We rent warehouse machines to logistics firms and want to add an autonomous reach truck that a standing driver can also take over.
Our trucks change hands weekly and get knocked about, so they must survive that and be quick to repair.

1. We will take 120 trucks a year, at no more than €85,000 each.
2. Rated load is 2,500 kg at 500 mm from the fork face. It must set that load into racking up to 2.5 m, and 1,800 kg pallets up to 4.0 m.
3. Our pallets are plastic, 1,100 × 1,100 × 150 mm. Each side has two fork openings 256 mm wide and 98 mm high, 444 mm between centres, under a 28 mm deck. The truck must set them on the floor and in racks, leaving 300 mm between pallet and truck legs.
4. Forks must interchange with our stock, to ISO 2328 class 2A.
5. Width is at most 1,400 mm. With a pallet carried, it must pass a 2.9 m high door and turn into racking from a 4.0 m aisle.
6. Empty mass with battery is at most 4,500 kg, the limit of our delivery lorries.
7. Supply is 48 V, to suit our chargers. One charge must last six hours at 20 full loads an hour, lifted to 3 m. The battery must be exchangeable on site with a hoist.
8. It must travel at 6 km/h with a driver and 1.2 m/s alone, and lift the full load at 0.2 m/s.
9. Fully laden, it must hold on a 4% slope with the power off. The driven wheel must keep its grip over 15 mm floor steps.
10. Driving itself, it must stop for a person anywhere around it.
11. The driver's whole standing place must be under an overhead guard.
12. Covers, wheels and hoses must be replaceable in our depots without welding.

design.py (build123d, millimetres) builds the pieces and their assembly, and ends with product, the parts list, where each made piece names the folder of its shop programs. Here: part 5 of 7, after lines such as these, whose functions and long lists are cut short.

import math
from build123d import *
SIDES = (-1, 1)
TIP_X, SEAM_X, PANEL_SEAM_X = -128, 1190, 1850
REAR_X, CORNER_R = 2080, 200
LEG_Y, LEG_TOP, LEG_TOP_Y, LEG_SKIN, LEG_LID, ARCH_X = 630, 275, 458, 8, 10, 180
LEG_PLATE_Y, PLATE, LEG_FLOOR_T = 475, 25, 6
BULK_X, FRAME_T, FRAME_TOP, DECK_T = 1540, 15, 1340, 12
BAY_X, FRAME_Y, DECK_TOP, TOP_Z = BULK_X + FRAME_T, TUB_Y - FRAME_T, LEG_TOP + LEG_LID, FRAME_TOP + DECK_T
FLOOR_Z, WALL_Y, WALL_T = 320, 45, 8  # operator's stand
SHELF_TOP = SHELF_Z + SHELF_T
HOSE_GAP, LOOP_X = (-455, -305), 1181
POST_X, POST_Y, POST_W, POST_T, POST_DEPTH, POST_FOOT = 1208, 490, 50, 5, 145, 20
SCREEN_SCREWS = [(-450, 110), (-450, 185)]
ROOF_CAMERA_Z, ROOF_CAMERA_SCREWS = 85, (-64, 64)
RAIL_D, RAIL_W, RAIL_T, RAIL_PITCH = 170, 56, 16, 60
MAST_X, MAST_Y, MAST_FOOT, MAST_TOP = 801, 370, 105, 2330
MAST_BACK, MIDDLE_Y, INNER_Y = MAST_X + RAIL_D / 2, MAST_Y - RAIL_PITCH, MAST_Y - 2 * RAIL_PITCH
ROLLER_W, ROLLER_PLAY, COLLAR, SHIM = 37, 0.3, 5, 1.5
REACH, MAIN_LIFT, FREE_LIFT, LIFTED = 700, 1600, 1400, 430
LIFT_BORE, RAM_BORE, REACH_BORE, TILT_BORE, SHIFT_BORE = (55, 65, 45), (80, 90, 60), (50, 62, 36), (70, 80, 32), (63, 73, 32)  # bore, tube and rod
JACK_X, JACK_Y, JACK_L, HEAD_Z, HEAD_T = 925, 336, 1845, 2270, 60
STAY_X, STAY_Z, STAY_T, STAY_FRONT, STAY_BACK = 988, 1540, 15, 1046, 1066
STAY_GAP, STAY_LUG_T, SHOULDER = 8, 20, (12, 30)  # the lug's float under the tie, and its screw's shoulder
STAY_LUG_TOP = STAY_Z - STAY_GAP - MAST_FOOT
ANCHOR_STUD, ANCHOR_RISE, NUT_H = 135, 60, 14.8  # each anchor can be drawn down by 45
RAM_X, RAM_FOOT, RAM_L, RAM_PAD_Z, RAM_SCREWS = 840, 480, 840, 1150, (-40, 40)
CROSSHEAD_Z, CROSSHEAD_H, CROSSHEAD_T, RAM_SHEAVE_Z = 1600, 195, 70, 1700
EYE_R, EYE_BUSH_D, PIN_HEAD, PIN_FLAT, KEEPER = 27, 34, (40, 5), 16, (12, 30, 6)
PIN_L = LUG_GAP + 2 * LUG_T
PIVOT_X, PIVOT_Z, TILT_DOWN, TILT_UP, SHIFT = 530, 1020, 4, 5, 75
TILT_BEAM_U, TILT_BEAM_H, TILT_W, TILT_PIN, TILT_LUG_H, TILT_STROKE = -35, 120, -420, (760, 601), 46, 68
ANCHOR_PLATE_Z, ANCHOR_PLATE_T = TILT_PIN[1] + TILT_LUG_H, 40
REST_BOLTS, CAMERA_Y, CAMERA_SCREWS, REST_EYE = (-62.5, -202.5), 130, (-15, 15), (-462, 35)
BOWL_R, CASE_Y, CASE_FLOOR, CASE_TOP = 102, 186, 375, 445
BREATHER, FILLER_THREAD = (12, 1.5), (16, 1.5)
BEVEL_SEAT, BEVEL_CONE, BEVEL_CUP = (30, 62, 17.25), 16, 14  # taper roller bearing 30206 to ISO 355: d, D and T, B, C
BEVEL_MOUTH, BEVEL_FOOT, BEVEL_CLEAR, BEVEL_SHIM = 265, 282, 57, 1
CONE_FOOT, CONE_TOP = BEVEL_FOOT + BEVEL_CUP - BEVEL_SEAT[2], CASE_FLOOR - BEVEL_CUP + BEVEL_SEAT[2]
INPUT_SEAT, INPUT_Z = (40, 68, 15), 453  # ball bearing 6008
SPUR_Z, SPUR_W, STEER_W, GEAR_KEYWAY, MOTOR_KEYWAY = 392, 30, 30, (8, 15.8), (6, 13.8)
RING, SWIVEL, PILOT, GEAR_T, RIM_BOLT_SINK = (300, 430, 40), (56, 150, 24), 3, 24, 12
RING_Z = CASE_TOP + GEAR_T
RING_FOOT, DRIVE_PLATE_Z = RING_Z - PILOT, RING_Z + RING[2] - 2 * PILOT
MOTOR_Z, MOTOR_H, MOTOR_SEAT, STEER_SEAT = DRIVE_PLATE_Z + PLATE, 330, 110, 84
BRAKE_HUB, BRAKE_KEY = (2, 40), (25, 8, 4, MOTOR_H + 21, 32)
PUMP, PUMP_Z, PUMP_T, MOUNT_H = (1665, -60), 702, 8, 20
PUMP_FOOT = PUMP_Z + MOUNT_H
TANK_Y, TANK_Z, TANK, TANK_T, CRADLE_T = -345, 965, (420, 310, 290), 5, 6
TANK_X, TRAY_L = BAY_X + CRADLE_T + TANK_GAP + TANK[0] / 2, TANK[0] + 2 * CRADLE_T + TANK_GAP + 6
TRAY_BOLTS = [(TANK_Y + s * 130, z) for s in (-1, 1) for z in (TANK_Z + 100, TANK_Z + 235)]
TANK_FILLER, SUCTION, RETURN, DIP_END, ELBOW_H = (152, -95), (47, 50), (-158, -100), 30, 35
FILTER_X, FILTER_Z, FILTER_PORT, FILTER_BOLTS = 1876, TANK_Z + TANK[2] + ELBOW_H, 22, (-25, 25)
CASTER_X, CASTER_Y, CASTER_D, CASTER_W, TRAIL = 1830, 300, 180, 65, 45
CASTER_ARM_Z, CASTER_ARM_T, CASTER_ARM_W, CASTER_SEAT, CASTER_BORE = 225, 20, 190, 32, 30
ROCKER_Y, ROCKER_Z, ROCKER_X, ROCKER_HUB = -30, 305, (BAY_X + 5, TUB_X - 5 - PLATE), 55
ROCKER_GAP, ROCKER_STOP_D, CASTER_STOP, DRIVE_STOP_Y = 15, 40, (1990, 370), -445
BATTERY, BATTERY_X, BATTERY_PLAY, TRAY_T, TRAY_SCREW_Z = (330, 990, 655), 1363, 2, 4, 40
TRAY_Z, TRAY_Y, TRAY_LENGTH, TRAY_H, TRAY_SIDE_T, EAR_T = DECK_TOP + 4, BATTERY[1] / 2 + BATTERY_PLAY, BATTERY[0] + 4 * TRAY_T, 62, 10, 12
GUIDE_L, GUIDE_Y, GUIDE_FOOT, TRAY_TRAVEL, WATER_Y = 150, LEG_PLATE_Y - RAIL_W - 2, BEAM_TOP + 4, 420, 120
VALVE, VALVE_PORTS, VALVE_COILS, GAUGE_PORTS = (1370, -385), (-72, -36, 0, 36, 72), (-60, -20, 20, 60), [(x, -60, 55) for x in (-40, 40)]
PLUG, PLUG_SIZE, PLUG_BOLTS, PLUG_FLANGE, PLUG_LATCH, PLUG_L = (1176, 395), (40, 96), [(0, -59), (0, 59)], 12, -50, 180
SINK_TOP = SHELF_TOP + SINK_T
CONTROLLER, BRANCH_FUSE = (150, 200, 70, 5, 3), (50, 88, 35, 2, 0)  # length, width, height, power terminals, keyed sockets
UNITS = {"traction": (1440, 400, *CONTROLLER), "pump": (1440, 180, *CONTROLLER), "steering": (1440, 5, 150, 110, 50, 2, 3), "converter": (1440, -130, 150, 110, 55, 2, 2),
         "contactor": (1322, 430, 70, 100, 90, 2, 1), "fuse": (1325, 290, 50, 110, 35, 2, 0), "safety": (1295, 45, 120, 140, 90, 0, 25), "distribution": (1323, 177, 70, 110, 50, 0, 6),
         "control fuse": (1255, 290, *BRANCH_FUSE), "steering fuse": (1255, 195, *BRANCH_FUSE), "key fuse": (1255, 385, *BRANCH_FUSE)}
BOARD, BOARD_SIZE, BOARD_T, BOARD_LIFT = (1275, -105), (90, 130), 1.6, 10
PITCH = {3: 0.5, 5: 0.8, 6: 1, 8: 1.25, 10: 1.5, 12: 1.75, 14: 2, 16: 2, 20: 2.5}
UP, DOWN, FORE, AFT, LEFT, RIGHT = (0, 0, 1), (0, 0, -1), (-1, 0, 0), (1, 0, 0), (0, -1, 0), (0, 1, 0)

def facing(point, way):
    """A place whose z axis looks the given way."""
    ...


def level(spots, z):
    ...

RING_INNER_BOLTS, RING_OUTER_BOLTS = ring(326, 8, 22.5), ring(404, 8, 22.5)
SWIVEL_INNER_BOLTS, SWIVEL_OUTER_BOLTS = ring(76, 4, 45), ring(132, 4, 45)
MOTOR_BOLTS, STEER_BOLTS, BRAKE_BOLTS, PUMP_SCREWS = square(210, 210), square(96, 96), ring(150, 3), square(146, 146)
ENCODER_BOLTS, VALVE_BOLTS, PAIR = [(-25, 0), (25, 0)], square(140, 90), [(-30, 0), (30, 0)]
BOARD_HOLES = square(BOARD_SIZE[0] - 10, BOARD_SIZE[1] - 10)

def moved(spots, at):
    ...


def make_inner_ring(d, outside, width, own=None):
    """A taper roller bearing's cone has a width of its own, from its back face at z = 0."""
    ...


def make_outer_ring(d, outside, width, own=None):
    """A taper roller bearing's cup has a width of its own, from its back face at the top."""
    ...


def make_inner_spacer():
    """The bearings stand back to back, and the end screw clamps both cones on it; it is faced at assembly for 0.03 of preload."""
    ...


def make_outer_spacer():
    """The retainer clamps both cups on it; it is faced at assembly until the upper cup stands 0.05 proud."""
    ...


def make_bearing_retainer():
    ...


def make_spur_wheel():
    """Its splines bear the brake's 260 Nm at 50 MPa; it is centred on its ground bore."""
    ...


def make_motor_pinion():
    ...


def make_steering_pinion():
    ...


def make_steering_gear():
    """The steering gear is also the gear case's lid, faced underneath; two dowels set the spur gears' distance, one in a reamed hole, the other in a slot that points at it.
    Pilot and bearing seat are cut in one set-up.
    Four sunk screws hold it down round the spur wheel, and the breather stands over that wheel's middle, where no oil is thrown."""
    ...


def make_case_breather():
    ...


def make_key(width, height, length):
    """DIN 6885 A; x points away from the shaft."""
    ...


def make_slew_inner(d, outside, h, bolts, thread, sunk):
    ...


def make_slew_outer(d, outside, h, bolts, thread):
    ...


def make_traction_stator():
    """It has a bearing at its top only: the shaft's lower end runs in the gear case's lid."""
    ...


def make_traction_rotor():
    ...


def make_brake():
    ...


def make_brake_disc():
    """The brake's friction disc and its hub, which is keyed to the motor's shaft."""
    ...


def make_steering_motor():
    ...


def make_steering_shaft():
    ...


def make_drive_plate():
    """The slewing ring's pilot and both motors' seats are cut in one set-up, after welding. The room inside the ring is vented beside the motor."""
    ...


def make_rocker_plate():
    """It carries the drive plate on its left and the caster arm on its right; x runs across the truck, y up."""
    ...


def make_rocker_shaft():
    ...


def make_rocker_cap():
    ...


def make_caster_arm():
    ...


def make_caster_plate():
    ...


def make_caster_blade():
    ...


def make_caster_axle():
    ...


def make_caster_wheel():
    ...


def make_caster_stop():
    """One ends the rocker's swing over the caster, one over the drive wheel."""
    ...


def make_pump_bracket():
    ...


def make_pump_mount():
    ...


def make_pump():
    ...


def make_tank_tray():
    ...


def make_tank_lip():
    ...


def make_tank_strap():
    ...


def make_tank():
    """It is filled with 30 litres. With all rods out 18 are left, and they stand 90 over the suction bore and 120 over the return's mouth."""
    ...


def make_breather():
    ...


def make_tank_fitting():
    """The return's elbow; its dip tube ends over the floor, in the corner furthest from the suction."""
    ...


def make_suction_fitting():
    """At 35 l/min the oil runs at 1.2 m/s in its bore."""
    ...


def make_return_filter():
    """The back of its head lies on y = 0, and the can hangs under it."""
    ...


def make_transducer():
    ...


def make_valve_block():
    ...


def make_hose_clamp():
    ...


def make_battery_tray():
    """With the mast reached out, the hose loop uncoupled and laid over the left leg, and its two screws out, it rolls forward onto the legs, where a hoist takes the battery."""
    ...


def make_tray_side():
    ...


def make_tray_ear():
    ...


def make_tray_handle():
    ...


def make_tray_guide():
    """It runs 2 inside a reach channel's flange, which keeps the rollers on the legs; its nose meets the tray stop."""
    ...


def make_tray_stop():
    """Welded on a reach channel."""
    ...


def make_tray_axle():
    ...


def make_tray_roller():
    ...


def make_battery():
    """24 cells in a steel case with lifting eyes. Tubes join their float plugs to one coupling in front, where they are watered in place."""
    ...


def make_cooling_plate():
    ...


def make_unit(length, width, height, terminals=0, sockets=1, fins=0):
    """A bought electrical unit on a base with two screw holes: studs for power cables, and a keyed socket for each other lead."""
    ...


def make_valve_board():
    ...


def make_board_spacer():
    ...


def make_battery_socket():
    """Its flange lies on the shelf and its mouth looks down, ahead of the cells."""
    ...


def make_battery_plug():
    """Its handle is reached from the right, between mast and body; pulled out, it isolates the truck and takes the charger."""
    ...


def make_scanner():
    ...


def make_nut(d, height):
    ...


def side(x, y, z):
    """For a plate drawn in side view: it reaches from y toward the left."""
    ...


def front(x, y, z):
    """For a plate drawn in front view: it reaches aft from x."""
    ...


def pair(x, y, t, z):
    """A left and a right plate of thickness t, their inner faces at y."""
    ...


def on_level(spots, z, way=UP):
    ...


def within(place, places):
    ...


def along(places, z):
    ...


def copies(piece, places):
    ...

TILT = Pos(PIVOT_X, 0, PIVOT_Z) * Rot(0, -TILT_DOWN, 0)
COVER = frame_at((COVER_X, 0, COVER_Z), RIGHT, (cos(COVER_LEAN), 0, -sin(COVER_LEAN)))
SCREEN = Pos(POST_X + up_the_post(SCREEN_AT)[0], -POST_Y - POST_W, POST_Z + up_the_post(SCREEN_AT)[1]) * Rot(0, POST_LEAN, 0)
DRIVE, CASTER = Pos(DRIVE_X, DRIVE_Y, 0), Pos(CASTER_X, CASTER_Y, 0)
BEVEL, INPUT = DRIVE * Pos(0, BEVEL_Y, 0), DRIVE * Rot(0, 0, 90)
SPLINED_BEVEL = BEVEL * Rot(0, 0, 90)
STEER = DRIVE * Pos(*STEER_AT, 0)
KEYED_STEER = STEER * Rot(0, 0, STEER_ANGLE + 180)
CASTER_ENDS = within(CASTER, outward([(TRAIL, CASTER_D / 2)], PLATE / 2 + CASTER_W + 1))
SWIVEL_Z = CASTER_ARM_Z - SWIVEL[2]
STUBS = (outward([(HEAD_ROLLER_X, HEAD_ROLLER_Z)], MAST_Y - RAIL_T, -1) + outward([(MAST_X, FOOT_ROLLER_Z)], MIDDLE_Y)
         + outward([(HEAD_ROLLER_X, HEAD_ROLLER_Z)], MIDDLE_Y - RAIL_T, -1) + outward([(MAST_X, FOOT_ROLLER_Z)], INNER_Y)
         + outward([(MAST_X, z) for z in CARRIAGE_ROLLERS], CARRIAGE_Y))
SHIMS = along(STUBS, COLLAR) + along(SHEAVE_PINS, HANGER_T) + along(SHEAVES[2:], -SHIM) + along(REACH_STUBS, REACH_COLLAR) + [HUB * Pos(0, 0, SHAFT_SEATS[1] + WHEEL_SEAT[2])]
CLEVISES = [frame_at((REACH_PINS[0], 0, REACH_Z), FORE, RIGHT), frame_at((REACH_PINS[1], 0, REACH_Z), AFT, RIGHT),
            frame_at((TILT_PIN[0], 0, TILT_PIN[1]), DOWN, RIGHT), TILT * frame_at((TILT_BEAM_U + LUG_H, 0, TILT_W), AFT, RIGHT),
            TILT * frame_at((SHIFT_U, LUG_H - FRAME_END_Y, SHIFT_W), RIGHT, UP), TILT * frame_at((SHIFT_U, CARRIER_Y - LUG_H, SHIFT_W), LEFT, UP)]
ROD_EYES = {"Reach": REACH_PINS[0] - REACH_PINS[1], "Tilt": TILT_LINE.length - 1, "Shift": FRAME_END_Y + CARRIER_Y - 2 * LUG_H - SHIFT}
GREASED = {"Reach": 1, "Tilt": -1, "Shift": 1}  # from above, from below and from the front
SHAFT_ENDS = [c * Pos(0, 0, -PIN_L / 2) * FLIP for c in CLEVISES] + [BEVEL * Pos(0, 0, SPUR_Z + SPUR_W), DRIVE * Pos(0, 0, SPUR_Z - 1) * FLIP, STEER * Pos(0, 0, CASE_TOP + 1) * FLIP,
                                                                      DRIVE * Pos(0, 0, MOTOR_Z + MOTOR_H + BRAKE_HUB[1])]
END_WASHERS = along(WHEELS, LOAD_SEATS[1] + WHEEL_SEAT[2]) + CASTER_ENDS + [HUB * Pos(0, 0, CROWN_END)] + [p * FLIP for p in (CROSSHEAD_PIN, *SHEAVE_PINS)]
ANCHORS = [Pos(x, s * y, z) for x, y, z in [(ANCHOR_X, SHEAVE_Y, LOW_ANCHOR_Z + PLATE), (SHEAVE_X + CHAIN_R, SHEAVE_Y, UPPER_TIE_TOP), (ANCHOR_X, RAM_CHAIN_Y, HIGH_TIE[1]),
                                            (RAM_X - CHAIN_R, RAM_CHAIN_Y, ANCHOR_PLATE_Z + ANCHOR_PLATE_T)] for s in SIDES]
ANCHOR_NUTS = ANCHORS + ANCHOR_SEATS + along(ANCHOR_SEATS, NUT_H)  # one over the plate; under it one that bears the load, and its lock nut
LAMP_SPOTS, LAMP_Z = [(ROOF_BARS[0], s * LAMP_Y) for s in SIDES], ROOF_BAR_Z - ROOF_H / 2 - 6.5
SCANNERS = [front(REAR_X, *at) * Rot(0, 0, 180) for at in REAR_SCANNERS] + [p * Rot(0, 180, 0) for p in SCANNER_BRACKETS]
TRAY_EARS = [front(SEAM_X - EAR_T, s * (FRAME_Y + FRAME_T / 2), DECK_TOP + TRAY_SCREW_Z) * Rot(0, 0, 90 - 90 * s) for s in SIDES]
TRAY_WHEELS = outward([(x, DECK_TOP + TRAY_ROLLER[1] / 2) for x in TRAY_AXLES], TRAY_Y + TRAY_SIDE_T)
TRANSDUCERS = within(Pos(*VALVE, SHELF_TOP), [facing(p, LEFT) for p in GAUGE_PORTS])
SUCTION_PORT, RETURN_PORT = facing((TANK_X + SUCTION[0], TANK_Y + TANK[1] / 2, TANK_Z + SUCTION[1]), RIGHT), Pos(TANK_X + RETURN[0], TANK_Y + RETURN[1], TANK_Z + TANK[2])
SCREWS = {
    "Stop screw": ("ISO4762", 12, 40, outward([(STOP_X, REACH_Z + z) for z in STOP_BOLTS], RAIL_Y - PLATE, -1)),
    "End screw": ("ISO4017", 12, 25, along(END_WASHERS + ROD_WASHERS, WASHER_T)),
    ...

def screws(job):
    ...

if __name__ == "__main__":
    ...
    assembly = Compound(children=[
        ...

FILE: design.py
        BEVEL * Pos(0, 0, CONE_FOOT + BEVEL_CONE) * make_inner_spacer(),  # Inner spacer-1
        BEVEL * Pos(0, 0, BEVEL_FOOT + BEVEL_CUP) * make_outer_spacer(),  # Outer spacer-1
        BEVEL * Pos(0, 0, CASE_FLOOR) * make_bearing_retainer(),  # Bearing retainer-1
        SPLINED_BEVEL * Pos(0, 0, SPUR_Z) * make_spur_wheel(),  # Spur wheel-1
        KEYED_STEER * Pos(8.5, 0, CASE_TOP + 17) * make_key(8, 7, 25),  # Steering key-1
        INPUT * Pos(0, 0, SPUR_Z - 1) * make_motor_pinion(),  # Motor pinion-1
        INPUT * Pos(7.5, 0, SPUR_Z + 48) * make_key(6, 6, 40),  # Motor key-1
        DRIVE * Pos(0, 0, INPUT_Z) * make_inner_ring(*INPUT_SEAT),  # Input bearing inner-1
        DRIVE * Pos(0, 0, INPUT_Z) * make_outer_ring(*INPUT_SEAT),  # Input bearing outer-1
        DRIVE * Pos(0, 0, CASE_TOP) * make_steering_gear(),  # Steering gear-1
        BEVEL * Pos(0, 0, RING_Z) * make_case_breather(),  # Case breather-1
        DRIVE * Pos(0, 0, RING_FOOT) * make_slew_inner(*RING, RING_INNER_BOLTS, 10, True),  # Slewing inner ring-1
        DRIVE * Pos(0, 0, RING_FOOT) * make_slew_outer(*RING, RING_OUTER_BOLTS, 10),  # Slewing outer ring-1
        DRIVE * Pos(0, 0, MOTOR_Z) * make_traction_stator(),  # Traction stator-1
        INPUT * Pos(0, 0, MOTOR_Z) * make_traction_rotor(),  # Traction rotor-1
        DRIVE * Pos(0, 0, MOTOR_Z + MOTOR_H) * make_brake(),  # Brake-1
        INPUT * Pos(0, 0, MOTOR_Z + MOTOR_H) * make_brake_disc(),  # Brake disc-1
        INPUT * Pos(8.5, 0, MOTOR_Z + BRAKE_KEY[3]) * make_key(8, 7, BRAKE_KEY[4]),  # Brake key-1
        STEER * Pos(0, 0, MOTOR_Z) * make_steering_motor(),  # Steering motor-1
        KEYED_STEER * Pos(0, 0, MOTOR_Z) * make_steering_shaft(),  # Steering shaft-1
        KEYED_STEER * Pos(0, 0, CASE_TOP + 1) * make_steering_pinion(),  # Steering pinion-1

        CASTER * Pos(0, 0, CASTER_ARM_Z) * make_caster_arm(),  # Caster arm-1
        DRIVE * Pos(0, 0, DRIVE_PLATE_Z) * make_drive_plate(),  # Drive plate-1
        *copies(make_rocker_plate(), [front(x, ROCKER_Y, ROCKER_Z) for x in ROCKER_X]),  # Rocker plate
        front((BULK_X + 1 + REAR_X) / 2, ROCKER_Y, ROCKER_Z) * make_rocker_shaft(),  # Rocker shaft-1
        front(REAR_X, ROCKER_Y, ROCKER_Z) * make_rocker_cap(),  # Rocker cap-1
        CASTER * Pos(0, 0, SWIVEL_Z) * make_slew_inner(*SWIVEL, SWIVEL_INNER_BOLTS, 8, False),  # Swivel inner ring-1
        CASTER * Pos(0, 0, SWIVEL_Z) * make_slew_outer(*SWIVEL, SWIVEL_OUTER_BOLTS, 8),  # Swivel outer ring-1
        CASTER * Pos(0, 0, SWIVEL_Z - 12) * make_caster_plate(),  # Caster plate-1
        CASTER * side(TRAIL, PLATE / 2, CASTER_D / 2) * make_caster_blade(),  # Caster blade-1
        CASTER * side(TRAIL, 0, CASTER_D / 2) * make_caster_axle(),  # Caster axle-1
        *copies(make_caster_wheel(), along(CASTER_ENDS, -CASTER_W / 2 - 0.5)),  # Caster wheel
        *copies(make_caster_stop(), [facing((*CASTER_STOP, FLOOR_Z - DECK_T), DOWN), front(BAY_X, DRIVE_STOP_Y, MOTOR_Z + ROCKER_GAP + ROCKER_STOP_D / 2)]),  # Caster stop

        Pos(*PUMP, PUMP_Z) * make_pump_bracket(),  # Pump bracket-1
        *copies(make_pump_mount(), on_level(moved(PUMP_SCREWS, PUMP), PUMP_Z)),  # Pump mount
        Pos(*PUMP, PUMP_FOOT) * make_pump(),  # Pump unit-1
        Pos(BAY_X, TANK_Y, TANK_Z) * make_tank_tray(),  # Tank tray-1
        *copies(make_tank_lip(), within(Pos(0, TANK_Y, 0), pair(TANK_X - 60, TANK[1] / 2 + 2, CRADLE_T, TANK_Z))),  # Tank lip
        *copies(make_nut(8, 6.5), [front(BAY_X + CRADLE_T, y, z) for y, z in TRAY_BOLTS] + on_level(LAMP_SPOTS, LAMP_Z)),  # Weld nut
        Pos(BAY_X, TANK_Y, TANK_Z) * make_tank_strap(),  # Tank strap-1
        Pos(TANK_X, TANK_Y, TANK_Z) * make_tank(),  # Tank-1
        Pos(TANK_X + TANK_FILLER[0], TANK_Y + TANK_FILLER[1], TANK_Z + TANK[2]) * make_breather(),  # Breather-1
        RETURN_PORT * make_tank_fitting(),  # Tank fitting-1
        SUCTION_PORT * make_suction_fitting(),  # Suction fitting-1
        Pos(FILTER_X, WALL_Y, FILTER_Z) * make_return_filter(),  # Return filter-1
        Pos(*VALVE, SHELF_TOP) * make_valve_block(),  # Valve block-1
        *copies(make_transducer(), TRANSDUCERS),  # Pressure transducer
        Pos(LOOP_X, HOSE_GAP[0], SHELF_TOP) * make_hose_clamp(),  # Hose clamp-1

        Pos(SEAM_X, 0, TRAY_Z) * make_battery_tray(),  # Battery tray-1
        *copies(make_tray_side(), pair(SEAM_X, TRAY_Y, TRAY_SIDE_T, TRAY_Z)),  # Tray side
        *copies(make_tray_ear(), TRAY_EARS),  # Tray ear
        Pos(SEAM_X, 0, TRAY_Z + 35) * make_tray_handle(),  # Tray handle-1
        *copies(make_tray_guide(), pair(SEAM_X, GUIDE_Y - TRAY_SIDE_T, TRAY_SIDE_T, TRAY_Z)),  # Tray guide
        *copies(make_tray_stop(), on_level([(SEAM_X - GUIDE_L - TRAY_TRAVEL, s * (GUIDE_Y + 12)) for s in SIDES], LEG_TOP)),  # Tray stop
        *copies(make_tray_axle(), TRAY_WHEELS),  # Tray axle
        *copies(make_tray_roller(), along(TRAY_WHEELS, 2)),  # Tray roller
        Pos(BATTERY_X, 0, TRAY_Z + TRAY_T) * make_battery(),  # Battery-1
        Pos(*PLUG, SHELF_TOP) * make_battery_socket(),  # Battery socket-1
        Pos(*PLUG, SHELF_TOP) * make_battery_plug(),  # Battery plug-1
        Pos(SEAM_X, 0, SHELF_TOP) * make_cooling_plate(),  # Cooling plate-1
        *copies(make_unit(*CONTROLLER), on_level([UNITS["traction"], UNITS["pump"]], SINK_TOP)),  # Motor controller
        Pos(*UNITS["steering"][:2], SINK_TOP) * make_unit(*UNITS["steering"][2:]),  # Steering controller-1
        Pos(*UNITS["converter"][:2], SINK_TOP) * make_unit(*UNITS["converter"][2:], fins=8),  # Converter-1
        Pos(*UNITS["contactor"][:2], SINK_TOP) * make_unit(*UNITS["contactor"][2:]),  # Contactor-1
        Pos(*UNITS["fuse"][:2], SINK_TOP) * make_unit(*UNITS["fuse"][2:]),  # Main fuse-1
        *copies(make_unit(*BRANCH_FUSE), on_level([UNITS["control fuse"], UNITS["steering fuse"]], SINK_TOP)),  # Branch fuse
        Pos(*UNITS["key fuse"][:2], SINK_TOP) * make_unit(*BRANCH_FUSE),  # Key fuse-1
        Pos(*UNITS["safety"][:2], SINK_TOP) * make_unit(*UNITS["safety"][2:]),  # Safety controller-1
        Pos(*UNITS["distribution"][:2], SINK_TOP) * make_unit(*UNITS["distribution"][2:]),  # Distribution box-1
        Pos(*BOARD, SINK_TOP + BOARD_LIFT) * make_valve_board(),  # Valve board-1
        *copies(make_board_spacer(), on_level(moved(BOARD_HOLES, BOARD), SINK_TOP)),  # Board spacer
        *copies(make_scanner(), SCANNERS),  # Safety scanner

        *screws("Stop screw"),  # Stop screw
        *screws("End screw"),  # End screw
        *screws("Pin screw"),  # Pin screw
        *screws("Panel screw"),  # Panel screw
        *screws("Rear cover screw"),  # Rear cover screw

        *screws("Front cover screw"),  # Front cover screw
        *screws("Dash screw"),  # Dash screw
        *screws("Dash corner screw"),  # Dash corner screw
        *screws("Guard bolt"),  # Guard bolt
        *screws("Lamp screw"),  # Lamp screw
        *screws("Beacon screw"),  # Beacon screw
        *screws("Screen screw"),  # Screen screw
        *screws("Box screw"),  # Box screw
        *screws("Hood screw"),  # Hood screw
        *screws("Unit screw"),  # Unit screw
        *screws("Computer screw"),  # Computer screw
        *screws("Clamp screw"),  # Clamp screw
        *screws("Board screw"),  # Board screw
        *screws("Cooling plate screw"),  # Cooling plate screw
        *screws("Valve screw"),  # Valve screw
        *screws("Plug screw"),  # Plug screw
        *screws("Tray screw"),  # Tray screw
        *screws("Tank screw"),  # Tank screw
        *screws("Strap screw"),  # Strap screw
        *screws("Pump screw"),  # Pump screw
        *screws("Pump bracket screw"),  # Pump bracket screw
        *screws("Pad screw"),  # Pad screw
        *screws("Scanner screw"),  # Scanner screw
        *screws("Front scanner screw"),  # Front scanner screw
        *screws("Scanner bracket screw"),  # Scanner bracket screw
        *screws("Wheel brake screw"),  # Wheel brake screw
        *screws("Filter screw"),  # Filter screw
        *screws("Reach foot bolt"),  # Reach foot bolt
        *screws("Reach encoder screw"),  # Reach encoder screw
        *screws("Lift encoder screw"),  # Lift encoder screw
        *screws("Mast bolt"),  # Mast bolt
        *screws("Head bolt"),  # Head bolt
        *screws("Ram screw"),  # Ram screw
        *screws("Chain hood screw"),  # Chain hood screw
        *screws("Hose grip screw"),  # Hose grip screw
        *screws("Junction screw"),  # Junction screw
        *screws("Reel screw"),  # Reel screw
        *screws("Reel bracket screw"),  # Reel bracket screw
        *screws("Shaft set screw"),  # Shaft set screw
        *screws("Backrest bolt"),  # Backrest bolt
        *screws("Camera screw"),  # Camera screw
        *screws("Fork stop screw"),  # Fork stop screw
        *screws("Wheel bolt"),  # Wheel bolt
        *screws("Case cover screw"),  # Case cover screw
        *screws("Drain plug"),  # Drain plug
        *screws("Retainer screw"),  # Retainer screw
        *screws("Case bolt"),  # Case bolt
        *screws("Rim screw"),  # Rim screw
        *screws("Ring screw"),  # Ring screw
        *screws("Motor screw"),  # Motor screw
        *screws("Brake screw"),  # Brake screw
        *screws("Steering screw"),  # Steering screw
        *screws("Caster plate screw"),  # Caster plate screw
        *screws("Caster arm screw"),  # Caster arm screw
        *screws("Rocker screw"),  # Rocker screw
    ])

    BLACK, LIME = "#232428 paint", "#bfca0a paint"
    S355, S235, DC01 = "structural steel S355", "mild steel S235", "steel DC01"

    def made(material, finish, names):
        return {name: {"folder": name.lower().replace(" ", "_"), "material": material, "finish": finish} for name in names.split(", ")}

    def bought(what, finish, grams=None, material="steel", threads=()):
        return {"bought": what, "finish": finish, "material": material, **({"grams": grams} if grams else {}), **({"threads": threads} if threads else {})}

    def threads(mouths, way, d, depth, male=False, pitch=None):
        return [{"male": male, "d": d, "pitch": pitch or PITCH[d], "from": list(p), "to": [a - depth * b for a, b in zip(p, way)]} for p in mouths]

    def stud(d, depth, z=0, pitch=None):
        return threads([(0, 0, z)], UP, d, depth, True, pitch)

    def n(name, *span):
        """Copies of a piece: n(name) the first, n(name, k) the first k, n(name, a, b) from a to b; screws all."""
        first, last = span if len(span) == 2 else (1, span[0] if span else len(SCREWS[name][3]) if name in SCREWS else 1)
        return [f"{name}-{k}" for k in range(first, last + 1)]

    def ones(names):
        """Copies by name, with -1 left out."""
        return [name if name[-1].isdigit() else name + "-1" for name in names.split(", ")]

    def joined(how, names, *others):
        """Each of names with each of the others; where the others are as many as names, one by one."""
        names = ones(names) if isinstance(names, str) else names
        out = []
        for other in others:
            other = ones(other) if isinstance(other, str) else other
            out += [[a, b, how] for a, b in (zip(names, other) if len(names) == len(other) else ((a, b) for a in names for b in other))]
        return out

    def put(names, way=None, travel=60, path=None):
        names = ones(names) if isinstance(names, str) else names
        return [{"put": names, **({"path": path} if path else {"from": list(way), "travel": travel} if way else {})}]

    def fit(name, way=None, travel=60, path=None):
        """A group that was built aside."""
        return put(["@" + name], way, travel, path)

    def group(name, *steps):
        return [{"group": name, "steps": [s for some in steps for s in some]}]

    def way_of(place, sign=1):
        return [round(sign * v, 4) for v in Plane(place).z_dir]

    def each(name, places, first=1, sign=1, travel=60):
        """Copies that come in along their own axes, those of one direction together."""
        ways = {}
        for k, place in enumerate(places):
            ways.setdefault(tuple(way_of(place, sign)), []).append(f"{name}-{first + k}")
        return [step for way, names in ways.items() for step in put(names, way, travel)]

    def drive_in(job, first=1, last=None, then=()):
        """Screws come in along their axes; those in a closed bay get there by the moves in then."""
        steps = each(job, SCREWS[job][3][first - 1:last], first, travel=SCREWS[job][2] + 2)
        return [step for s in steps for step in put(s["put"], path=[[v * s["travel"] for v in s["from"]], *then])] if then else steps

    def stubs(first, last):
        return each("Roller stub", STUBS[first - 1:last], first, travel=RAIL_T + 4)

    def pin(k, *then):
        """A pin that lies under a beam gets there by the moves in then."""
        out = way_of(CLEVISES[k - 1])
        return (put(f"Clevis pin-{k}", path=[[v * (PIN_L + 1) for v in out], *then]) if then else put(f"Clevis pin-{k}", out, PIN_L + 1)) + end_cap(k)

    def keeper(k):
        return each("Pin keeper", CLEVISES[k - 1:k], k, travel=8)

    def end_cap(k):
        return each("Pin washer", SHAFT_ENDS[k - 1:k], k, travel=5) + drive_in("Pin screw", k, k)

    def end_washer(k):
        return each("End washer", END_WASHERS[k - 1:k], k, travel=8) + drive_in("End screw", k, k)

    def pins(*ks):
        return [f"{name}-{k}" for k in ks for name in ("Clevis pin", "Pin keeper", "Pin washer", "Pin screw")]

    def bushed(k):
        return [f"Eye bush-{k}", f"Grease nipple-{k + 8}"]

    def gripped(*ks):
        """Clamps 5 and 6 are the single ones."""
        return [name for k in ks for name in [f"Hose grip-{k}" if k < 5 else f"Single hose grip-{k - 4}"] + n("Hose grip screw", 2 * k - 1, 2 * k)]

    def ends(*ks):
        return [f"{name}-{k}" for k in ks for name in ("End washer", "End screw")]

    def bearing(kind, k):
        return [f"{kind} bearing cone-{k}", f"{kind} bearing cup-{k}"]

    def anchor_nuts(first, last):
        return [n("Anchor nut", first + k, last + k) for k in range(0, len(ANCHOR_NUTS), len(ANCHORS))]

    def anchored(first, last):
        return n("Chain anchor", first, last) + sum(anchor_nuts(first, last), [])

    def anchors(first, last):
        over, under, lock = anchor_nuts(first, last)
        spare = ANCHOR_STUD - ANCHOR_RISE - (PLATE if last < 7 else ANCHOR_PLATE_T) + 1
        return put(over, UP, 10) + put(n("Chain anchor", first, last), UP, ANCHOR_STUD + 2) + put(under, DOWN, spare) + put(lock, DOWN, spare - NUT_H)

    def stubbed(first, last):
        return n("Roller stub", first, last) + n("Shim", first, last)

    def hinge(name, on, moves, at, axis, **more):
        return {"name": name, "type": "hinge", "on": on, "moves": moves, "at": list(at), "axis": list(axis), **more}

    def slide(name, on, moves, at, axis, low, high, **more):
        return {"name": name, "type": "slide", "on": on, "moves": moves, "at": list(at), "axis": list(axis), "range": [low, high], **more}

    def tilted(u, y, w):
        return tuple((TILT * Pos(u, y, w)).position)

    def route(d, finish, *way, r=None):
        """A cable through corners, which it rounds with radius r or their fourth number; a body's name holds for the corners after it."""
        corners, through = [], []
        for item in way:
            if isinstance(item, str):
                body = item
            else:
                corners.append((body, Vector(item[:3]), item[3] if len(item) > 3 else r or 3.3 * d))
        ways = [(b[1] - a[1]).normalized() for a, b in zip(corners, corners[1:])]
        for (body, p, radius), a, b in zip(corners, ways[:1] + ways, ways + ways[-1:]):
            cut = radius * math.tan(math.radians(a.get_angle(b)) / 2)
            for q, t in ((p - a * cut, a), (p + b * cut, b)):
                if not through or (q - Vector(through[-1][1])).length > 1:
                    through.append([body, [round(v, 2) for v in q], [round(v, 4) for v in t]])
        return {"d": d, "finish": finish, "through": through}

    AFT_U = way_of(TILT * front(0, 0, 0))
    FORE_U, COVER_OUT, POST_OUT = [-v for v in AFT_U], way_of(COVER, -1), way_of(SCREEN * front(0, 0, 0), -1)
    SWAY = (LEFT, RIGHT)
    WHEEL_UNIT = "taper roller bearing 32010 X, 50x80x20"
    BEVEL_UNIT = "taper roller bearing 30206, 30x62x17.25"
    BEVEL_SET = "spiral bevel reducer gear set 6:33, lapped pair, with splined shank and bore"
    TRACTION = "single-bearing AC traction motor 48 V 6 kW 26 Nm, 60 Nm peak, 2200 rpm, with sensor bearing encoder"
    STEERING = "brushless steering motor 48 V 600 W with 40:1 gear head, 70 Nm, and absolute encoder"
    HAND_UNIT = "steer-by-wire hand wheel with sensor 24 V"
    BRAKE = "spring-applied brake 24 V 50 W 70 Nm, with keyed hub and disc"
    CONNECTOR = "battery connector 640 A for 120 mm2, socket and latching plug with handle"
    LOAD_BRAKE = "spring-applied multi-disc load wheel brake 24 V 30 W 200 Nm, 101x142x42"
    LAMP = "LED work lamp 24 V 18 W"
    CYLINDERS = {"Reach": (REACH_BORE, REACH, "double-acting, cushioned", 8500, 7700), "Lift": (LIFT_BORE, MAIN_LIFT, "single-acting, hollow rod, with burst valve", 16500, 16500),
                 "Ram": (RAM_BORE, FREE_LIFT // 2, "single-acting, hollow rod, with burst valve", 14000, 15000), "Tilt": (TILT_BORE, TILT_STROKE, "double-acting, with holding valve", 3200, 1700),
                 "Shift": (SHIFT_BORE, 2 * SHIFT, "double-acting, with position sensor 24 V", 3600, 3300)}
    PORTS = {**{f"{axis} {part}": threads([(s * EYE_R, 0, z)], (s, 0, 0), 6, 10) for axis, s in GREASED.items() for part, z in (("barrel", 0), ("rod", ROD_EYES[axis]))},
             "Lift barrel": threads([(STAY_X - JACK_X, 0, STAY_LUG_TOP)], UP, 10, STAY_LUG_T), "Lift rod": threads([(0, 0, HEAD_Z - MAST_FOOT)], UP, 16, 30),
             "Ram barrel": threads([(MAST_BACK - RAM_X, y, RAM_PAD_Z - RAM_FOOT) for y in RAM_SCREWS], AFT, 10, 17), "Ram rod": stud(20, 28, CROSSHEAD_Z - LIFTED / 2 - RAM_FOOT + 28)}

    pieces = {
        **made(S355, BLACK, "Leg plate, Leg side, Leg top, Leg floor, Leg end, Reach channel, Reach stop, Deck, Bulkhead, Side frame, Top plate, Corner post, Floor, Lug, Tilt lug, Reach foot, Load axle, "
                            "Post side, Post foot, Roof bar, Roof slat, Reach base, Reach beam, Reach cheek, Reach tie, Reach stub, Roller stub, "
                            "Outer rail, Right outer rail, Middle rail, Right middle rail, Inner rail, Rail lip, "
                            "Stay tie, Middle tie, Mast head, Sheave plate, Sheave hanger, Low tie, High tie, Inner cap, Main anchor bar, Ram anchor bar, Ram foot, Ram gusset, Crosshead, "
                            "Roller plate, Cross beam, Pivot arm, Anchor plate, Tilt plate, Tilt beam, Top beam, Rest arm, Left carrier, Right carrier, Fork bar, "
                            "Drive plate, Rocker plate, Caster arm, Caster plate, Caster blade, Tray ear, Tray axle"),
        **made(S235, BLACK, "Leg nose, Skirt, Sponson, Sponson top, Shelf, Partition, Cover bar, Dash post, Wheel post, Post front, Post back, Box foot, Reel bracket, Top tie, "
                            "Left guard, Right guard, Rest hoop, Rest rail, Rest bar, Case cover, Caster stop, Pump bracket, Tank tray, Battery tray, Battery keeper, Box base, "
                            "Scanner guard, Scanner bracket, Cover tab, Rocker cap, Tank lip, Tray side, Tray handle, Tray guide, Tray stop, Pin keeper, Grip bracket"),
        **made(DC01, BLACK, "Screen bracket, Box hood, Box nose, Box side, Nose cheek, Chain hood"),
        **made(DC01, LIME, "Left panel, Right panel, Rear cover, Front cover, Cover cheek"),
        **made(S235, LIME, "Panel boss"),
        **made(S235, "zinc steel", "Pin washer, End washer, Bearing retainer, Tank strap"),
        **made(S235, "blackened steel", "Rod washer, Mast shim"),
        **made("steel C45", BLACK, "Load hub, Drive hub"),
        **made("steel C45", "steel", "Cone spacer, Inner spacer, Outer spacer, Steering gear"),
        **made("alloy steel 42CrMo4", "steel", "Wheel shaft, Caster axle"),
        **made("alloy steel 42CrMo4", "blackened steel", "Clevis pin, Sheave pin, Crosshead pin"),
        **made("case-hardening steel 16MnCr5", "steel", "Spur wheel, Motor pinion, Steering pinion"),
        **made("hardened shaft steel", "blackened steel", "Guide rod, Rocker shaft"),
        **made("aluminium 6061-T6", "aluminium", "Cooling plate"),
        **made("aluminium 6061-T6", "#6f685a paint", "Hub cap"),
        **made("phosphor bronze", "bronze", "Bush"),
        **made("ductile iron", "dark grey paint", "Gear case"),
        **made("rubber NBR", "black rubber", "Floor mat, Case gasket"),
        **made("ABS", "#232428 plastic", "Dash"),
        **made("HDPE", "white plastic", "Tank"),
        **made("FR4", "green", "Valve board"),
        **{job: {"bought": f"{standard} M{d}x{length}", "finish": "zinc steel" if job == "Reel bracket screw" else "blackened steel"} for job, (standard, d, length, _) in SCREWS.items()},
        **{f"{axis} {part}": bought(f"hydraulic cylinder {size[0]}/{size[2]} x {stroke}, 200 bar, {kind}", finish, grams, threads=PORTS.get(f"{axis} {part}"))
           for axis, (size, stroke, kind, *masses) in CYLINDERS.items() for part, finish, grams in zip(("barrel", "rod"), (BLACK, "chrome"), masses)},
        "Anchor nut": {"bought": "ISO4032 M16"},
        "Fork": bought("forged fork arm ISO 2328 class 2A 100x45x1070, tested to ISO 2330", "#3b3835 paint"),
        "Fork latch": bought("latch pin 15 for a class 2 fork arm", "blackened steel"),
        "Stay screw": bought("shoulder screw ISO 7379 12x30, M10", "blackened steel", threads=stud(10, 16)),
        "Cable eye": bought("eye bolt DIN 580 M6", "zinc steel", threads=stud(6, 13)),
        "Eye bush": bought("wrapped bronze bush ISO 3547 30x34x30, with grease hole and pockets", "bronze", material="phosphor bronze"),
        "Arm shim": bought("shim ring DIN 988 60x75x3", "steel"),
        "Case breather": bought("gearbox breather M12x1.5 with sintered filter", "brass", material="brass", threads=stud(BREATHER[0], 8, pitch=BREATHER[1])),
        "Hose grip": bought("split hose clamp with cover plate, 4 x 9", "black plastic", 60, "PP"), "Single hose grip": bought("split hose clamp with cover plate, 1 x 16", "black plastic", 60, "PP"),
        "Box port": bought("round window with a self-adhesive flange, for a 40 hole", "black plastic", 6, "PC"),
        "Wheel brake": bought(LOAD_BRAKE, "zinc steel", 1800), "Wheel brake rotor": bought(LOAD_BRAKE, "steel", 600),
        "Shim": bought("shim ring DIN 988 50x62x1.5", "steel"), "Pinion shim": bought("shim ring DIN 988 30x42x1", "steel"),
        "Grease nipple": bought("grease nipple DIN 71412 A M6", "zinc steel", threads=stud(6, 5.5)),
        "Dowel": {"bought": "ISO2338 8x24"},
        "Drain washer": bought("sealing ring DIN 7603 A 12x18x1.5", "copper", material="copper"),
        "Filler plug": bought("taper screw plug DIN 906 M16x1.5", "zinc steel", threads=stud(16, 10, pitch=1.5)),
        "Pump mount": bought("vibration mount 30x20 type B, M8 stud and thread", "black rubber", 45, "steel plates bonded to a buffer", stud(8, 10) + threads([(0, 0, MOUNT_H)], UP, 8, 11)),
        "Hose clamp": bought("split hose clamp block, 6 x 16 and 1 x 14", "black plastic", 160, "PP"),
        "Antenna nut": {"bought": "ISO4035 M12"},
        "Weld nut": bought("hexagon weld nut DIN 929 M8", BLACK, threads=threads([(0, 0, 6.5)], UP, 8, 6.5)),
        "Dash washer": bought("washer ISO 7093 M6, 6.4x18x1.6", "blackened steel"),
        "Cable bush": bought("push-in cable bush for a 25 hole, bore 21", "black rubber", 4, "rubber EPDM"),
        "Operator nut": bought("panel nut M22x1.5", "black plastic", 3, "PA6", threads([(0, 0, 6)], UP, 22, 6, pitch=1.5)),
        "Cover knob": bought("knob screw M8x16", "black plastic", 30, "PA6", stud(8, 16)),
        "Load tyre": bought("polyurethane press-on tyre 267x114x165.1", "#303032 rubber", 7000, "polyurethane on a steel band"),
        "Drive tyre": bought("polyurethane press-on tyre 343x140x203.2", "#8a5a34 rubber", 13000, "polyurethane on a steel band"),
        "Caster wheel": bought("polyurethane wheel 180x65 with ball bearings, bore 30", "#8a5a34 rubber", 5000, "polyurethane on iron"),
        "Wheel bearing cone": bought(WHEEL_UNIT, "steel"), "Wheel bearing cup": bought(WHEEL_UNIT, "steel"),
        "Bevel bearing cone": bought(BEVEL_UNIT, "steel"), "Bevel bearing cup": bought(BEVEL_UNIT, "steel"),
        "Input bearing inner": bought("ball bearing 6008-2RS, 40x68x15", "steel"), "Input bearing outer": bought("ball bearing 6008-2RS, 40x68x15", "steel"),
        "Slewing inner ring": bought("sealed ball slewing ring bearing 300x430x40", "steel"),
        "Slewing outer ring": bought("sealed ball slewing ring bearing 300x430x40", "steel", threads=threads(level(RING_OUTER_BOLTS, RING[2]), UP, 10, 35)),
        "Swivel inner ring": bought("sealed slewing ring bearing 56x150x24", "steel", threads=threads(level(SWIVEL_INNER_BOLTS, 0), DOWN, 8, 21)),
        "Swivel outer ring": bought("sealed slewing ring bearing 56x150x24", "steel", threads=threads(level(SWIVEL_OUTER_BOLTS, SWIVEL[2]), UP, 8, 21)),
        "Lip seal": bought("radial lip seal 60x80x8 NBR", "black rubber", 30, "rubber NBR"),
        # Rollers, sheaves, pulleys and caster wheels turn on bearings of their own, and rollers come in graded sizes to suit each rail; each is drawn as one solid
        "Roller": bought("combined mast roller bearing 50x137.4x37", "steel", 3500),
        "Head roller": bought("combined mast roller bearing 50x107.7x37", "steel", 1950),
        "Sheave": bought("leaf chain roller bearing 50x132x37 for BL822", "blackened steel", 3500),
        "Tray roller": bought("track roller bearing LR203-2RS, 17x47x12", "steel", 110),
        "Hose pulley": bought("hose pulley 50x140x46 with ball bearing", "black plastic", 800, "PA6"),
        "Chain anchor": bought("leaf chain anchor bolt BL822 M16", "blackened steel", threads=stud(16, ANCHOR_STUD)),
        "Crown wheel": bought(BEVEL_SET, "steel"),
        "Bevel pinion": bought(BEVEL_SET, "steel", threads=threads([(0, 0, SPUR_Z + SPUR_W - 1)], UP, 10, 21)),
        "Steering key": bought("parallel key DIN 6885 A 8x7x25", "steel"), "Motor key": bought("parallel key DIN 6885 A 6x6x40", "steel"),
        "Brake key": bought("parallel key DIN 6885 A 8x7x32", "steel"),
        "Traction stator": bought(TRACTION, "grey paint", 42000, threads=threads(level(BRAKE_BOLTS, MOTOR_H), UP, 8, 16)),
        "Traction rotor": bought(TRACTION, "steel", 18000, threads=threads([(0, 0, SPUR_Z - MOTOR_Z)], DOWN, 10, 21) + threads([(0, 0, MOTOR_H + BRAKE_HUB[1] - 1)], UP, 10, 21)),
        "Brake": bought(BRAKE, "zinc steel", 7400), "Brake disc": bought(BRAKE, "steel", 600),
        "Steering motor": bought(STEERING, "grey paint", 10000),
        "Steering shaft": bought(STEERING, "steel", 1200, threads=threads([(0, 0, CASE_TOP + 2 - MOTOR_Z)], DOWN, 10, 21)),
        "Pump unit": bought("AC pump motor 48 V 11 kW S3 15% with gear pump 16 cm3, 180 bar", "grey paint", 48000),
        "Valve block": bought("four-section proportional valve block 24 V, 40 l/min, relief 180 bar", "blackened steel", 18000,
                              threads=threads(level(VALVE_BOLTS, 0), DOWN, 8, 16) + threads(GAUGE_PORTS, LEFT, 14, 16, pitch=1.5)),
        "Pressure transducer": bought("pressure transducer 0-250 bar, 24 V, 4-20 mA, M14x1.5", "stainless steel", 90, threads=stud(14, 12, pitch=1.5)),
        "Return filter": bought("spin-on return filter 10 micron, 100 l/min, with bypass", "grey paint", 1700, "aluminium", threads([(x, 0, 0) for x in FILTER_BOLTS], RIGHT, 8, 16)),
        "Junction block": bought("hydraulic junction block, six ways, with a flat-face multi-coupling and keyed sockets for the mast's leads", "blackened steel", 4200),
        "Breather": bought("spin-weld filler neck with breather cap", "red plastic", 90, "HDPE"),
        "Tank fitting": bought("spin-weld tank elbow with a dip tube of 260, hose 19", "black plastic", 80, "HDPE"),
        "Suction fitting": bought("spin-weld tank fitting, bore 25", "black plastic", 30, "HDPE"),
        "Battery": bought("lead traction battery 48 V 400 Ah, 24 cells, with single-point watering", "#1c1d20 paint", 620000),
        "Battery socket": bought(CONNECTOR, "grey plastic", 700, "PA6"), "Battery plug": bought(CONNECTOR, "grey plastic", 900, "PA6"),
        "Motor controller": bought("AC motor controller 48 V 450 A, CAN, with key input and precharge", "black plastic", 2800, "aluminium"),
        "Steering controller": bought("brushless steering controller 48 V 50 A, CAN, with key input and precharge", "black plastic", 1000, "aluminium"),
        "Converter": bought("isolated DC-DC converter 48 V to 24 V 480 W, with enable input", "aluminium", 1100, "aluminium"),
        "Contactor": bought("line contactor 48 V 600 A, coil 24 V", "black plastic", 1400, "PA6"),
        "Main fuse": bought("fuse 400 A in holder", "grey plastic", 200, "PA6"),
        "Branch fuse": bought("fuse 30 A 80 V in holder", "grey plastic", 120, "PA6"), "Key fuse": bought("fuse 10 A 80 V in holder", "grey plastic", 120, "PA6"),
        "Safety controller": bought("two-channel safety controller 24 V 10 W, with CAN gateway and Ethernet switch", "yellow plastic", 700, "PC"),
        "Distribution box": bought("distribution box 24 V 20 A, keyed sockets with a blade fuse for each outlet", "grey plastic", 300, "PA6"),
        "Board spacer": bought("nylon spacer 3.2x6x10", "white plastic", 0.3, "PA6"),
        "Safety scanner": bought("safety laser scanner 24 V 6 W, 275 degrees", BLACK, 1100, "aluminium", threads(level(PAIR, 0), DOWN, 6, 13)),
        "Wire encoder": bought("draw-wire encoder 24 V, 5 m, CANopen", BLACK, 700, "aluminium", threads(level(ENCODER_BOLTS, 0), DOWN, 6, 13)),
        "Cable reel": bought("spring cable reel 6 m, 8 cores, with slip ring", BLACK, 6500, threads=threads(level(PAIR, 0), DOWN, 8, 16)),
        "Pallet camera": bought("3D pallet camera 24 V 6 W with inclinometer, on its foot", BLACK, 600, "aluminium", threads([(x, 0, 0) for x in CAMERA_SCREWS], DOWN, 6, 14)),
        "Roof camera": bought("stereo navigation camera 24 V 4 W", "aluminium", 200, "aluminium", threads([(0, y, 0) for y in ROOF_CAMERA_SCREWS], FORE, 5, 11)),
        "Computer": bought("fanless vehicle computer 24 V 60 W with inertial unit and CAN", "aluminium", 3000, "aluminium"),
        "Router": bought("wireless router 24 V 8 W", "grey paint", 500, "aluminium"),
        "Antenna": bought("stud antenna M12", "black plastic", 40, "ABS", stud(12, 14)),
        "Radio dome": bought("dome antenna M12", "white plastic", 200, "ABS", stud(12, 14)),
        "Beacon": bought("LED beacon 24 V 6 W with sounder, two-hole foot", "#c82830 plastic", 250, "PC"),
        "Lamp": bought(LAMP, BLACK, 400, "aluminium"), "Lamp lens": bought(LAMP, "#f0f0ec plastic", 50, "PC"),
        "Screen": bought("touch screen 8 inch 24 V 10 W", "black plastic", 900, "ABS", threads([(0, y + POST_Y, s) for y, s in SCREEN_SCREWS], FORE, 5, 12)),
        "Wheel sensor": bought(HAND_UNIT, "black plastic", 400, "PA6"), "Hand wheel": bought(HAND_UNIT, "black plastic", 700, "PA6"),
        "Lever bank": bought("bank of five proportional levers 24 V, CAN", "black plastic", 700, "PA6"),
        "Stop button": bought("emergency stop button 22 mm, two channels", "red plastic", 60, "PA6", stud(22, 20, pitch=1.5)),
        "Key switch": bought("keyed mode switch 22 mm, with a pole for 48 V 10 A", "chrome", 60, "zinc", stud(22, 20, pitch=1.5)),
        "Pedal": bought("presence pedal switch 24 V", "black rubber", 600, "aluminium"),
        "Back pad": bought("upholstered back pad 220x440 with M6 inserts", "black plastic", 900, "polyurethane on plywood", threads([(0, s * 140, 0) for s in SIDES], DOWN, 6, 13)),
        "Pallet": {**bought("plastic pallet 1100x1100x150", "#f0bd08 plastic", 20000, "HDPE"), "prop": True},
    }

    bodies = {
        "frame": ["Bulkhead-1"],
        **{f"{hand} wheel": [f"{name}-{k}" for name in ("Load hub", "Hub cap", "Load tyre", "Lip seal", "Wheel brake rotor")] + n("Wheel bearing cup", 2 * k - 1, 2 * k) + n("Dowel", 3 * k, 3 * k + 2)
           for k, hand in ((1, "left"), (2, "right"))},
        "drive head": n("Dowel", 2) + ones("Gear case, Case gasket, Case cover, Drain plug, Drain washer, Filler plug, Outer spacer, Bearing retainer, Steering gear, Case breather, Slewing inner ring, Input bearing outer, Lip seal-3")
        + n("Wheel bearing cup", 5, 6) + n("Bevel bearing cup", 2) + n("Case cover screw") + n("Retainer screw") + n("Case bolt") + n("Rim screw") + n("Ring screw", 8),
        "drive wheel": ones("Wheel shaft, Cone spacer-3, Shim-21, Crown wheel, Drive hub, Drive tyre") + n("Wheel bearing cone", 5, 6) + n("Wheel bolt") + ends(5),
        "bevel shaft": ones("Bevel pinion, Inner spacer, Spur wheel, Pinion shim, Pin washer-7, Pin screw-7") + n("Bevel bearing cone", 2),
        "traction rotor": ones("Traction rotor, Motor pinion, Motor key, Input bearing inner, Pin washer-8, Pin screw-8, Brake disc, Brake key, Pin washer-10, Pin screw-10"),
        "steering pinion": ones("Steering shaft, Steering pinion, Steering key, Pin washer-9, Pin screw-9"),
        "rocker": ones("Drive plate, Caster arm, Swivel outer ring, Slewing outer ring, Traction stator, Brake, Steering motor") + n("Rocker plate", 2) + n("Bush", 7, 8) + n("Grease nipple", 7, 8)
        + n("Caster arm screw") + n("Ring screw", 9, 16) + n("Motor screw") + n("Brake screw") + n("Steering screw"),
        "caster fork": ones("Swivel inner ring, Caster plate, Caster blade, Caster axle") + n("Caster plate screw") + ends(3, 4),
        "left caster wheel": ["Caster wheel-1"], "right caster wheel": ["Caster wheel-2"],
        "hand wheel": ["Hand wheel-1"],
        "outer mast": ones("Reach base, Reach rod, Outer rail, Right outer rail, Top tie, Stay tie, Main anchor bar-2, Reel bracket, Cable reel, Wire encoder-2, Junction block") + n("Junction screw")
        + n("Reach beam", 2) + n("Reach cheek", 2) + n("Reach tie", 2) + n("Lug", 3, 4) + pins(2) + bushed(2) + n("Reach stub", 4) + n("Shim", 17, 20) + stubbed(1, 2) + n("Roller", 4) + n("Head roller", 2)
        + n("Lift barrel", 2) + anchored(3, 4) + n("Mast bolt") + n("Mast shim", 4) + n("Stay screw", 2) + gripped(1, 5) + n("Reel screw") + n("Reel bracket screw") + n("Lift encoder screw")
        + n("Scanner bracket", 3) + n("Safety scanner", 3, 5) + n("Front scanner screw") + n("Scanner bracket screw"),
        "middle mast": ones("Mast head, Middle rail, Right middle rail") + n("Hose pulley", 2) + n("Rail lip", 2) + n("Middle tie", 2) + n("Sheave plate", 2) + n("Sheave hanger", 2) + stubbed(3, 6)
        + n("Roller", 5, 6) + n("Head roller", 3, 4) + n("Sheave", 2) + n("Sheave pin", 2) + n("Shim", 13, 14) + ends(7, 8) + n("Lift rod", 2) + n("Head bolt"),
        "inner mast": ones("Low tie, High tie, Inner cap, Main anchor bar, Ram anchor bar, Ram foot, Ram gusset, Ram barrel") + n("Inner rail", 2) + n("Rail lip", 3, 4) + stubbed(7, 8)
        + n("Roller", 7, 8) + anchored(1, 2) + anchored(5, 6) + n("Ram screw") + gripped(2, 3, 6),
        "ram": ones("Ram rod, Crosshead, Crosshead pin, Chain hood, Hose pulley-3") + n("Shim", 15, 16) + n("Sheave", 3, 4) + ends(6) + n("Chain hood screw"),
        "carriage": ones("Anchor plate, Left guard, Right guard, Guide rod, Grip bracket") + n("Arm shim", 2) + gripped(4) + n("Roller plate", 2) + n("Cross beam", 2) + n("Pivot arm", 2) + stubbed(9, 12) + n("Roller", 9, 12)
        + n("Tilt lug", 2) + pins(3) + anchored(7, 8) + n("Shaft set screw") + n("Rod washer", 5, 6) + n("End screw", 13, 14),
        "tilt frame": ones("Tilt beam, Top beam, Rest hoop, Rest rail, Cable eye, Pallet camera, Shift barrel") + bushed(5) + n("Tilt plate", 2) + n("Bush", 2) + n("Grease nipple", 2) + n("Rest arm", 4) + n("Rest bar", 6)
        + n("Guide rod", 2, 3) + n("Rod washer", 4) + n("End screw", 9, 12) + n("Lug", 5, 8) + pins(4, 5) + n("Backrest bolt") + n("Camera screw"),
        "tilt barrel": ["Tilt barrel-1"] + bushed(3), "tilt rod": ["Tilt rod-1"] + bushed(4),
        "forks": ones("Left carrier, Right carrier, Shift rod, Pallet") + n("Fork bar", 2) + n("Bush", 3, 6) + n("Grease nipple", 3, 6) + n("Lug", 9, 10) + pins(6) + n("Fork", 2)
        + bushed(6) + n("Fork latch", 2) + n("Fork stop screw"),
    }

    LEGS, FRAMES, POSTS = n("Leg plate", 2), n("Side frame", 2), n("Post side", 2)
    OUTER_RAILS, MIDDLE_RAILS = ones("Outer rail, Right outer rail"), ones("Middle rail, Right middle rail")
    joins = [
        # MAG fillet welds; each weldment is coated as one
        *joined("weld", LEGS, n("Reach channel", 2), n("Leg floor", 2), n("Leg end", 2), n("Leg top", 2), n("Load axle", 2), "Bulkhead", "Deck"),
        *joined("weld", n("Leg side", 2), n("Leg floor", 2), n("Leg top", 2)), *joined("weld", n("Leg nose", 2), n("Leg top", 2)),
        *joined("weld", "Skirt", "Bulkhead", "Deck", n("Sponson", 2), n("Sponson top", 2), "Floor", "Corner post", n("Scanner guard", 4), n("Cover tab", 2)), *joined("weld", n("Sponson", 2), n("Sponson top", 2)),
        *joined("weld", FRAMES, "Bulkhead", "Deck", "Skirt", "Shelf", "Top plate", "Cover bar"),
        *joined("weld", "Bulkhead", "Floor", "Partition", "Caster stop-2"), *joined("weld", "Floor", "Partition", "Corner post", "Caster stop"),
        *joined("weld", "Top plate", "Partition", "Corner post", n("Dash post", 3), n("Wheel post", 2)), *joined("weld", "Reach foot", n("Lug", 2)),
        *joined("weld", "Shelf", n("Battery keeper", 2)), *joined("weld", "Reach tie-2", "Main anchor bar-2"), *joined("weld", "Roof bar", n("Weld nut", 5, 6)),
        *joined("weld", "Left panel", n("Panel boss", 4)), *joined("weld", "Right panel", n("Panel boss", 5, 8)), *joined("weld", "Front cover", n("Cover cheek", 2)),
        *joined("weld", n("Post front", 2), POSTS, n("Post side", 3, 4)), *joined("weld", n("Post back", 2), POSTS, n("Post side", 3, 4)),
        *joined("weld", n("Post foot", 2), POSTS, n("Post side", 3, 4)), *joined("weld", POSTS, n("Roof slat", 6), "Roof bar", "Roof bar-2", "Roof bar-3"), *joined("weld", n("Roof bar", 2), n("Box foot", 2)),
        *joined("weld", "Box nose", n("Nose cheek", 2)), *joined("weld", "Box hood", n("Box side", 2)),
        *joined("weld", "Reach base", n("Reach beam", 2), n("Reach cheek", 2), "Reach tie"), *joined("weld", n("Reach cheek", 2), n("Reach beam", 2), "Reach tie", "Reach tie-2"),
        *joined("weld", "Reach tie", n("Lug", 3, 4)), *joined("weld", "Reach beam", n("Reach stub", 2)), *joined("weld", "Reach beam-2", n("Reach stub", 3, 4)),
        *joined("weld", OUTER_RAILS, "Top tie", "Stay tie", n("Roller stub", 2)),
        *joined("weld", MIDDLE_RAILS, n("Rail lip", 2), "Middle tie", "Middle tie-2", "Mast head", n("Roller stub", 3, 4), n("Roller stub", 5, 6)),
        *joined("weld", n("Sheave plate", 2), "Mast head", MIDDLE_RAILS), *joined("weld", "Mast head", n("Sheave hanger", 2)),
        *joined("weld", n("Pin keeper", 6), "Lug-2, Lug-4, Tilt lug-2, Lug-6, Lug-8, Lug-10"), *joined("weld", "Roller plate-2", "Grip bracket"), *joined("weld", n("Reach channel", 2), n("Tray stop", 2)),
        *joined("weld", n("Inner rail", 2), n("Rail lip", 3, 4), "Low tie", "High tie", "Inner cap", n("Roller stub", 7, 8)),
        *joined("weld", "Low tie", "Main anchor bar", "Ram foot", "Ram gusset"), *joined("weld", "High tie", "Ram anchor bar"),
        *joined("weld", n("Roller plate", 2), "Cross beam", "Cross beam-2", "Anchor plate"), *joined("weld", "Roller plate", n("Roller stub", 9, 10)), *joined("weld", "Roller plate-2", n("Roller stub", 11, 12)),
        *joined("weld", "Cross beam-2", n("Pivot arm", 2), "Left guard, Right guard"), *joined("weld", "Cross beam", "Left guard, Right guard"), *joined("weld", "Anchor plate", n("Tilt lug", 2)),
        *joined("weld", n("Tilt plate", 2), "Tilt beam", "Top beam"), *joined("weld", "Tilt plate", n("Rest arm", 2), n("Lug", 7, 8)), *joined("weld", "Tilt plate-2", n("Rest arm", 3, 4)),
        *joined("weld", "Tilt beam", n("Lug", 5, 6)), *joined("weld", n("Fork bar", 2), "Left carrier", "Right carrier"), *joined("weld", "Right carrier", n("Lug", 9, 10)),
        *joined("weld", "Rest hoop", "Rest rail", n("Rest bar", 6)), *joined("weld", "Rest rail", n("Rest bar", 6)),
        *joined("weld", n("Rocker plate", 2), "Drive plate", "Caster arm"), *joined("weld", "Caster plate", "Caster blade"), *joined("weld", "Tank tray", n("Weld nut", 4), n("Tank lip", 2)),
        *joined("weld", "Battery tray", n("Tray side", 2), n("Tray ear", 2), n("Tray guide", 2), "Tray handle"), *joined("weld", n("Tray side", 2), n("Tray ear", 2)),
        *joined("weld", "Tray side", n("Tray axle", 2)), *joined("weld", "Tray side-2", n("Tray axle", 3, 4)),
        # spin welds
        *joined("weld", "Tank", "Breather", "Tank fitting", "Suction fitting"),
        # press fits
        *joined("press", n("Load hub", 2), n("Load tyre", 2), n("Hub cap", 2), n("Lip seal", 2)), *joined("press", "Load hub", n("Wheel bearing cup", 2)), *joined("press", "Load hub-2", n("Wheel bearing cup", 3, 4)),
        *joined("press", "Load axle", n("Wheel bearing cone", 2)), *joined("press", "Load axle-2", n("Wheel bearing cone", 3, 4)),
        *joined("press", "Gear case", n("Wheel bearing cup", 5, 6), n("Bevel bearing cup", 2), "Lip seal-3"), *joined("press", "Wheel shaft", n("Wheel bearing cone", 5, 6)),
        *joined("press", "Bevel pinion", n("Bevel bearing cone", 2)), *joined("press", "Motor pinion", "Input bearing inner"), *joined("press", "Steering gear", "Input bearing outer"),
        *joined("press", "Drive hub", "Drive tyre"), *joined("press", "Caster blade", "Caster axle"),
        *joined("press", n("Roller", 12), n("Reach stub", 4) + n("Roller stub", 3, 4) + n("Roller stub", 7, 12)), *joined("press", n("Head roller", 4), n("Roller stub", 2) + n("Roller stub", 5, 6)),
        *joined("press", n("Tilt plate", 2), n("Bush", 2)), *joined("press", "Left carrier", n("Bush", 3, 4)), *joined("press", "Right carrier", n("Bush", 5, 6)),
        *joined("press", "Gear case", n("Dowel", 2)), *joined("press", n("Rocker plate", 2), n("Bush", 7, 8)), *joined("press", n("Tray axle", 4), n("Tray roller", 4)),
        *joined("press", "Load hub", n("Dowel", 3, 5)), *joined("press", "Load hub-2", n("Dowel", 6, 8)),
        *joined("press", "Reach barrel, Reach rod, Tilt barrel, Tilt rod, Shift barrel, Shift rod", n("Eye bush", 6)),
        *joined("press", "Post front, Box base, Skirt, Skirt, Bulkhead, Partition, Top plate, Top plate", n("Cable bush", 8)),
        # The mat is bonded down, the box's window is bonded by its flange, and a lamp comes with its lens bonded in
        *joined("glue", "Floor", "Floor mat"), *joined("glue", "Box nose", "Box port"), *joined("glue", n("Lamp", 2), n("Lamp lens", 2)),
        *joined("rests", "Battery", "Battery tray"), *joined("rests", "Tank", "Tank tray"), *joined("snap", "Battery plug", "Battery socket"),
        *joined("rests", n("Lift barrel", 2), "Reach base"), *joined("rests", n("Fork latch", 2), n("Fork", 2)),
    ]

    def both_sides(name, first=1, travel=60, sign=1):
        return [step for k, way in enumerate(SWAY[::sign]) for step in put([f"{name}-{first + k}"], way, travel)]

    def rollers(name, first, shim, count):
        seats = SHIMS[shim - 1:shim - 1 + count]
        return each("Shim", seats, shim, travel=ROLLER_W + 3) + each(name, seats, first, travel=ROLLER_W + 3)
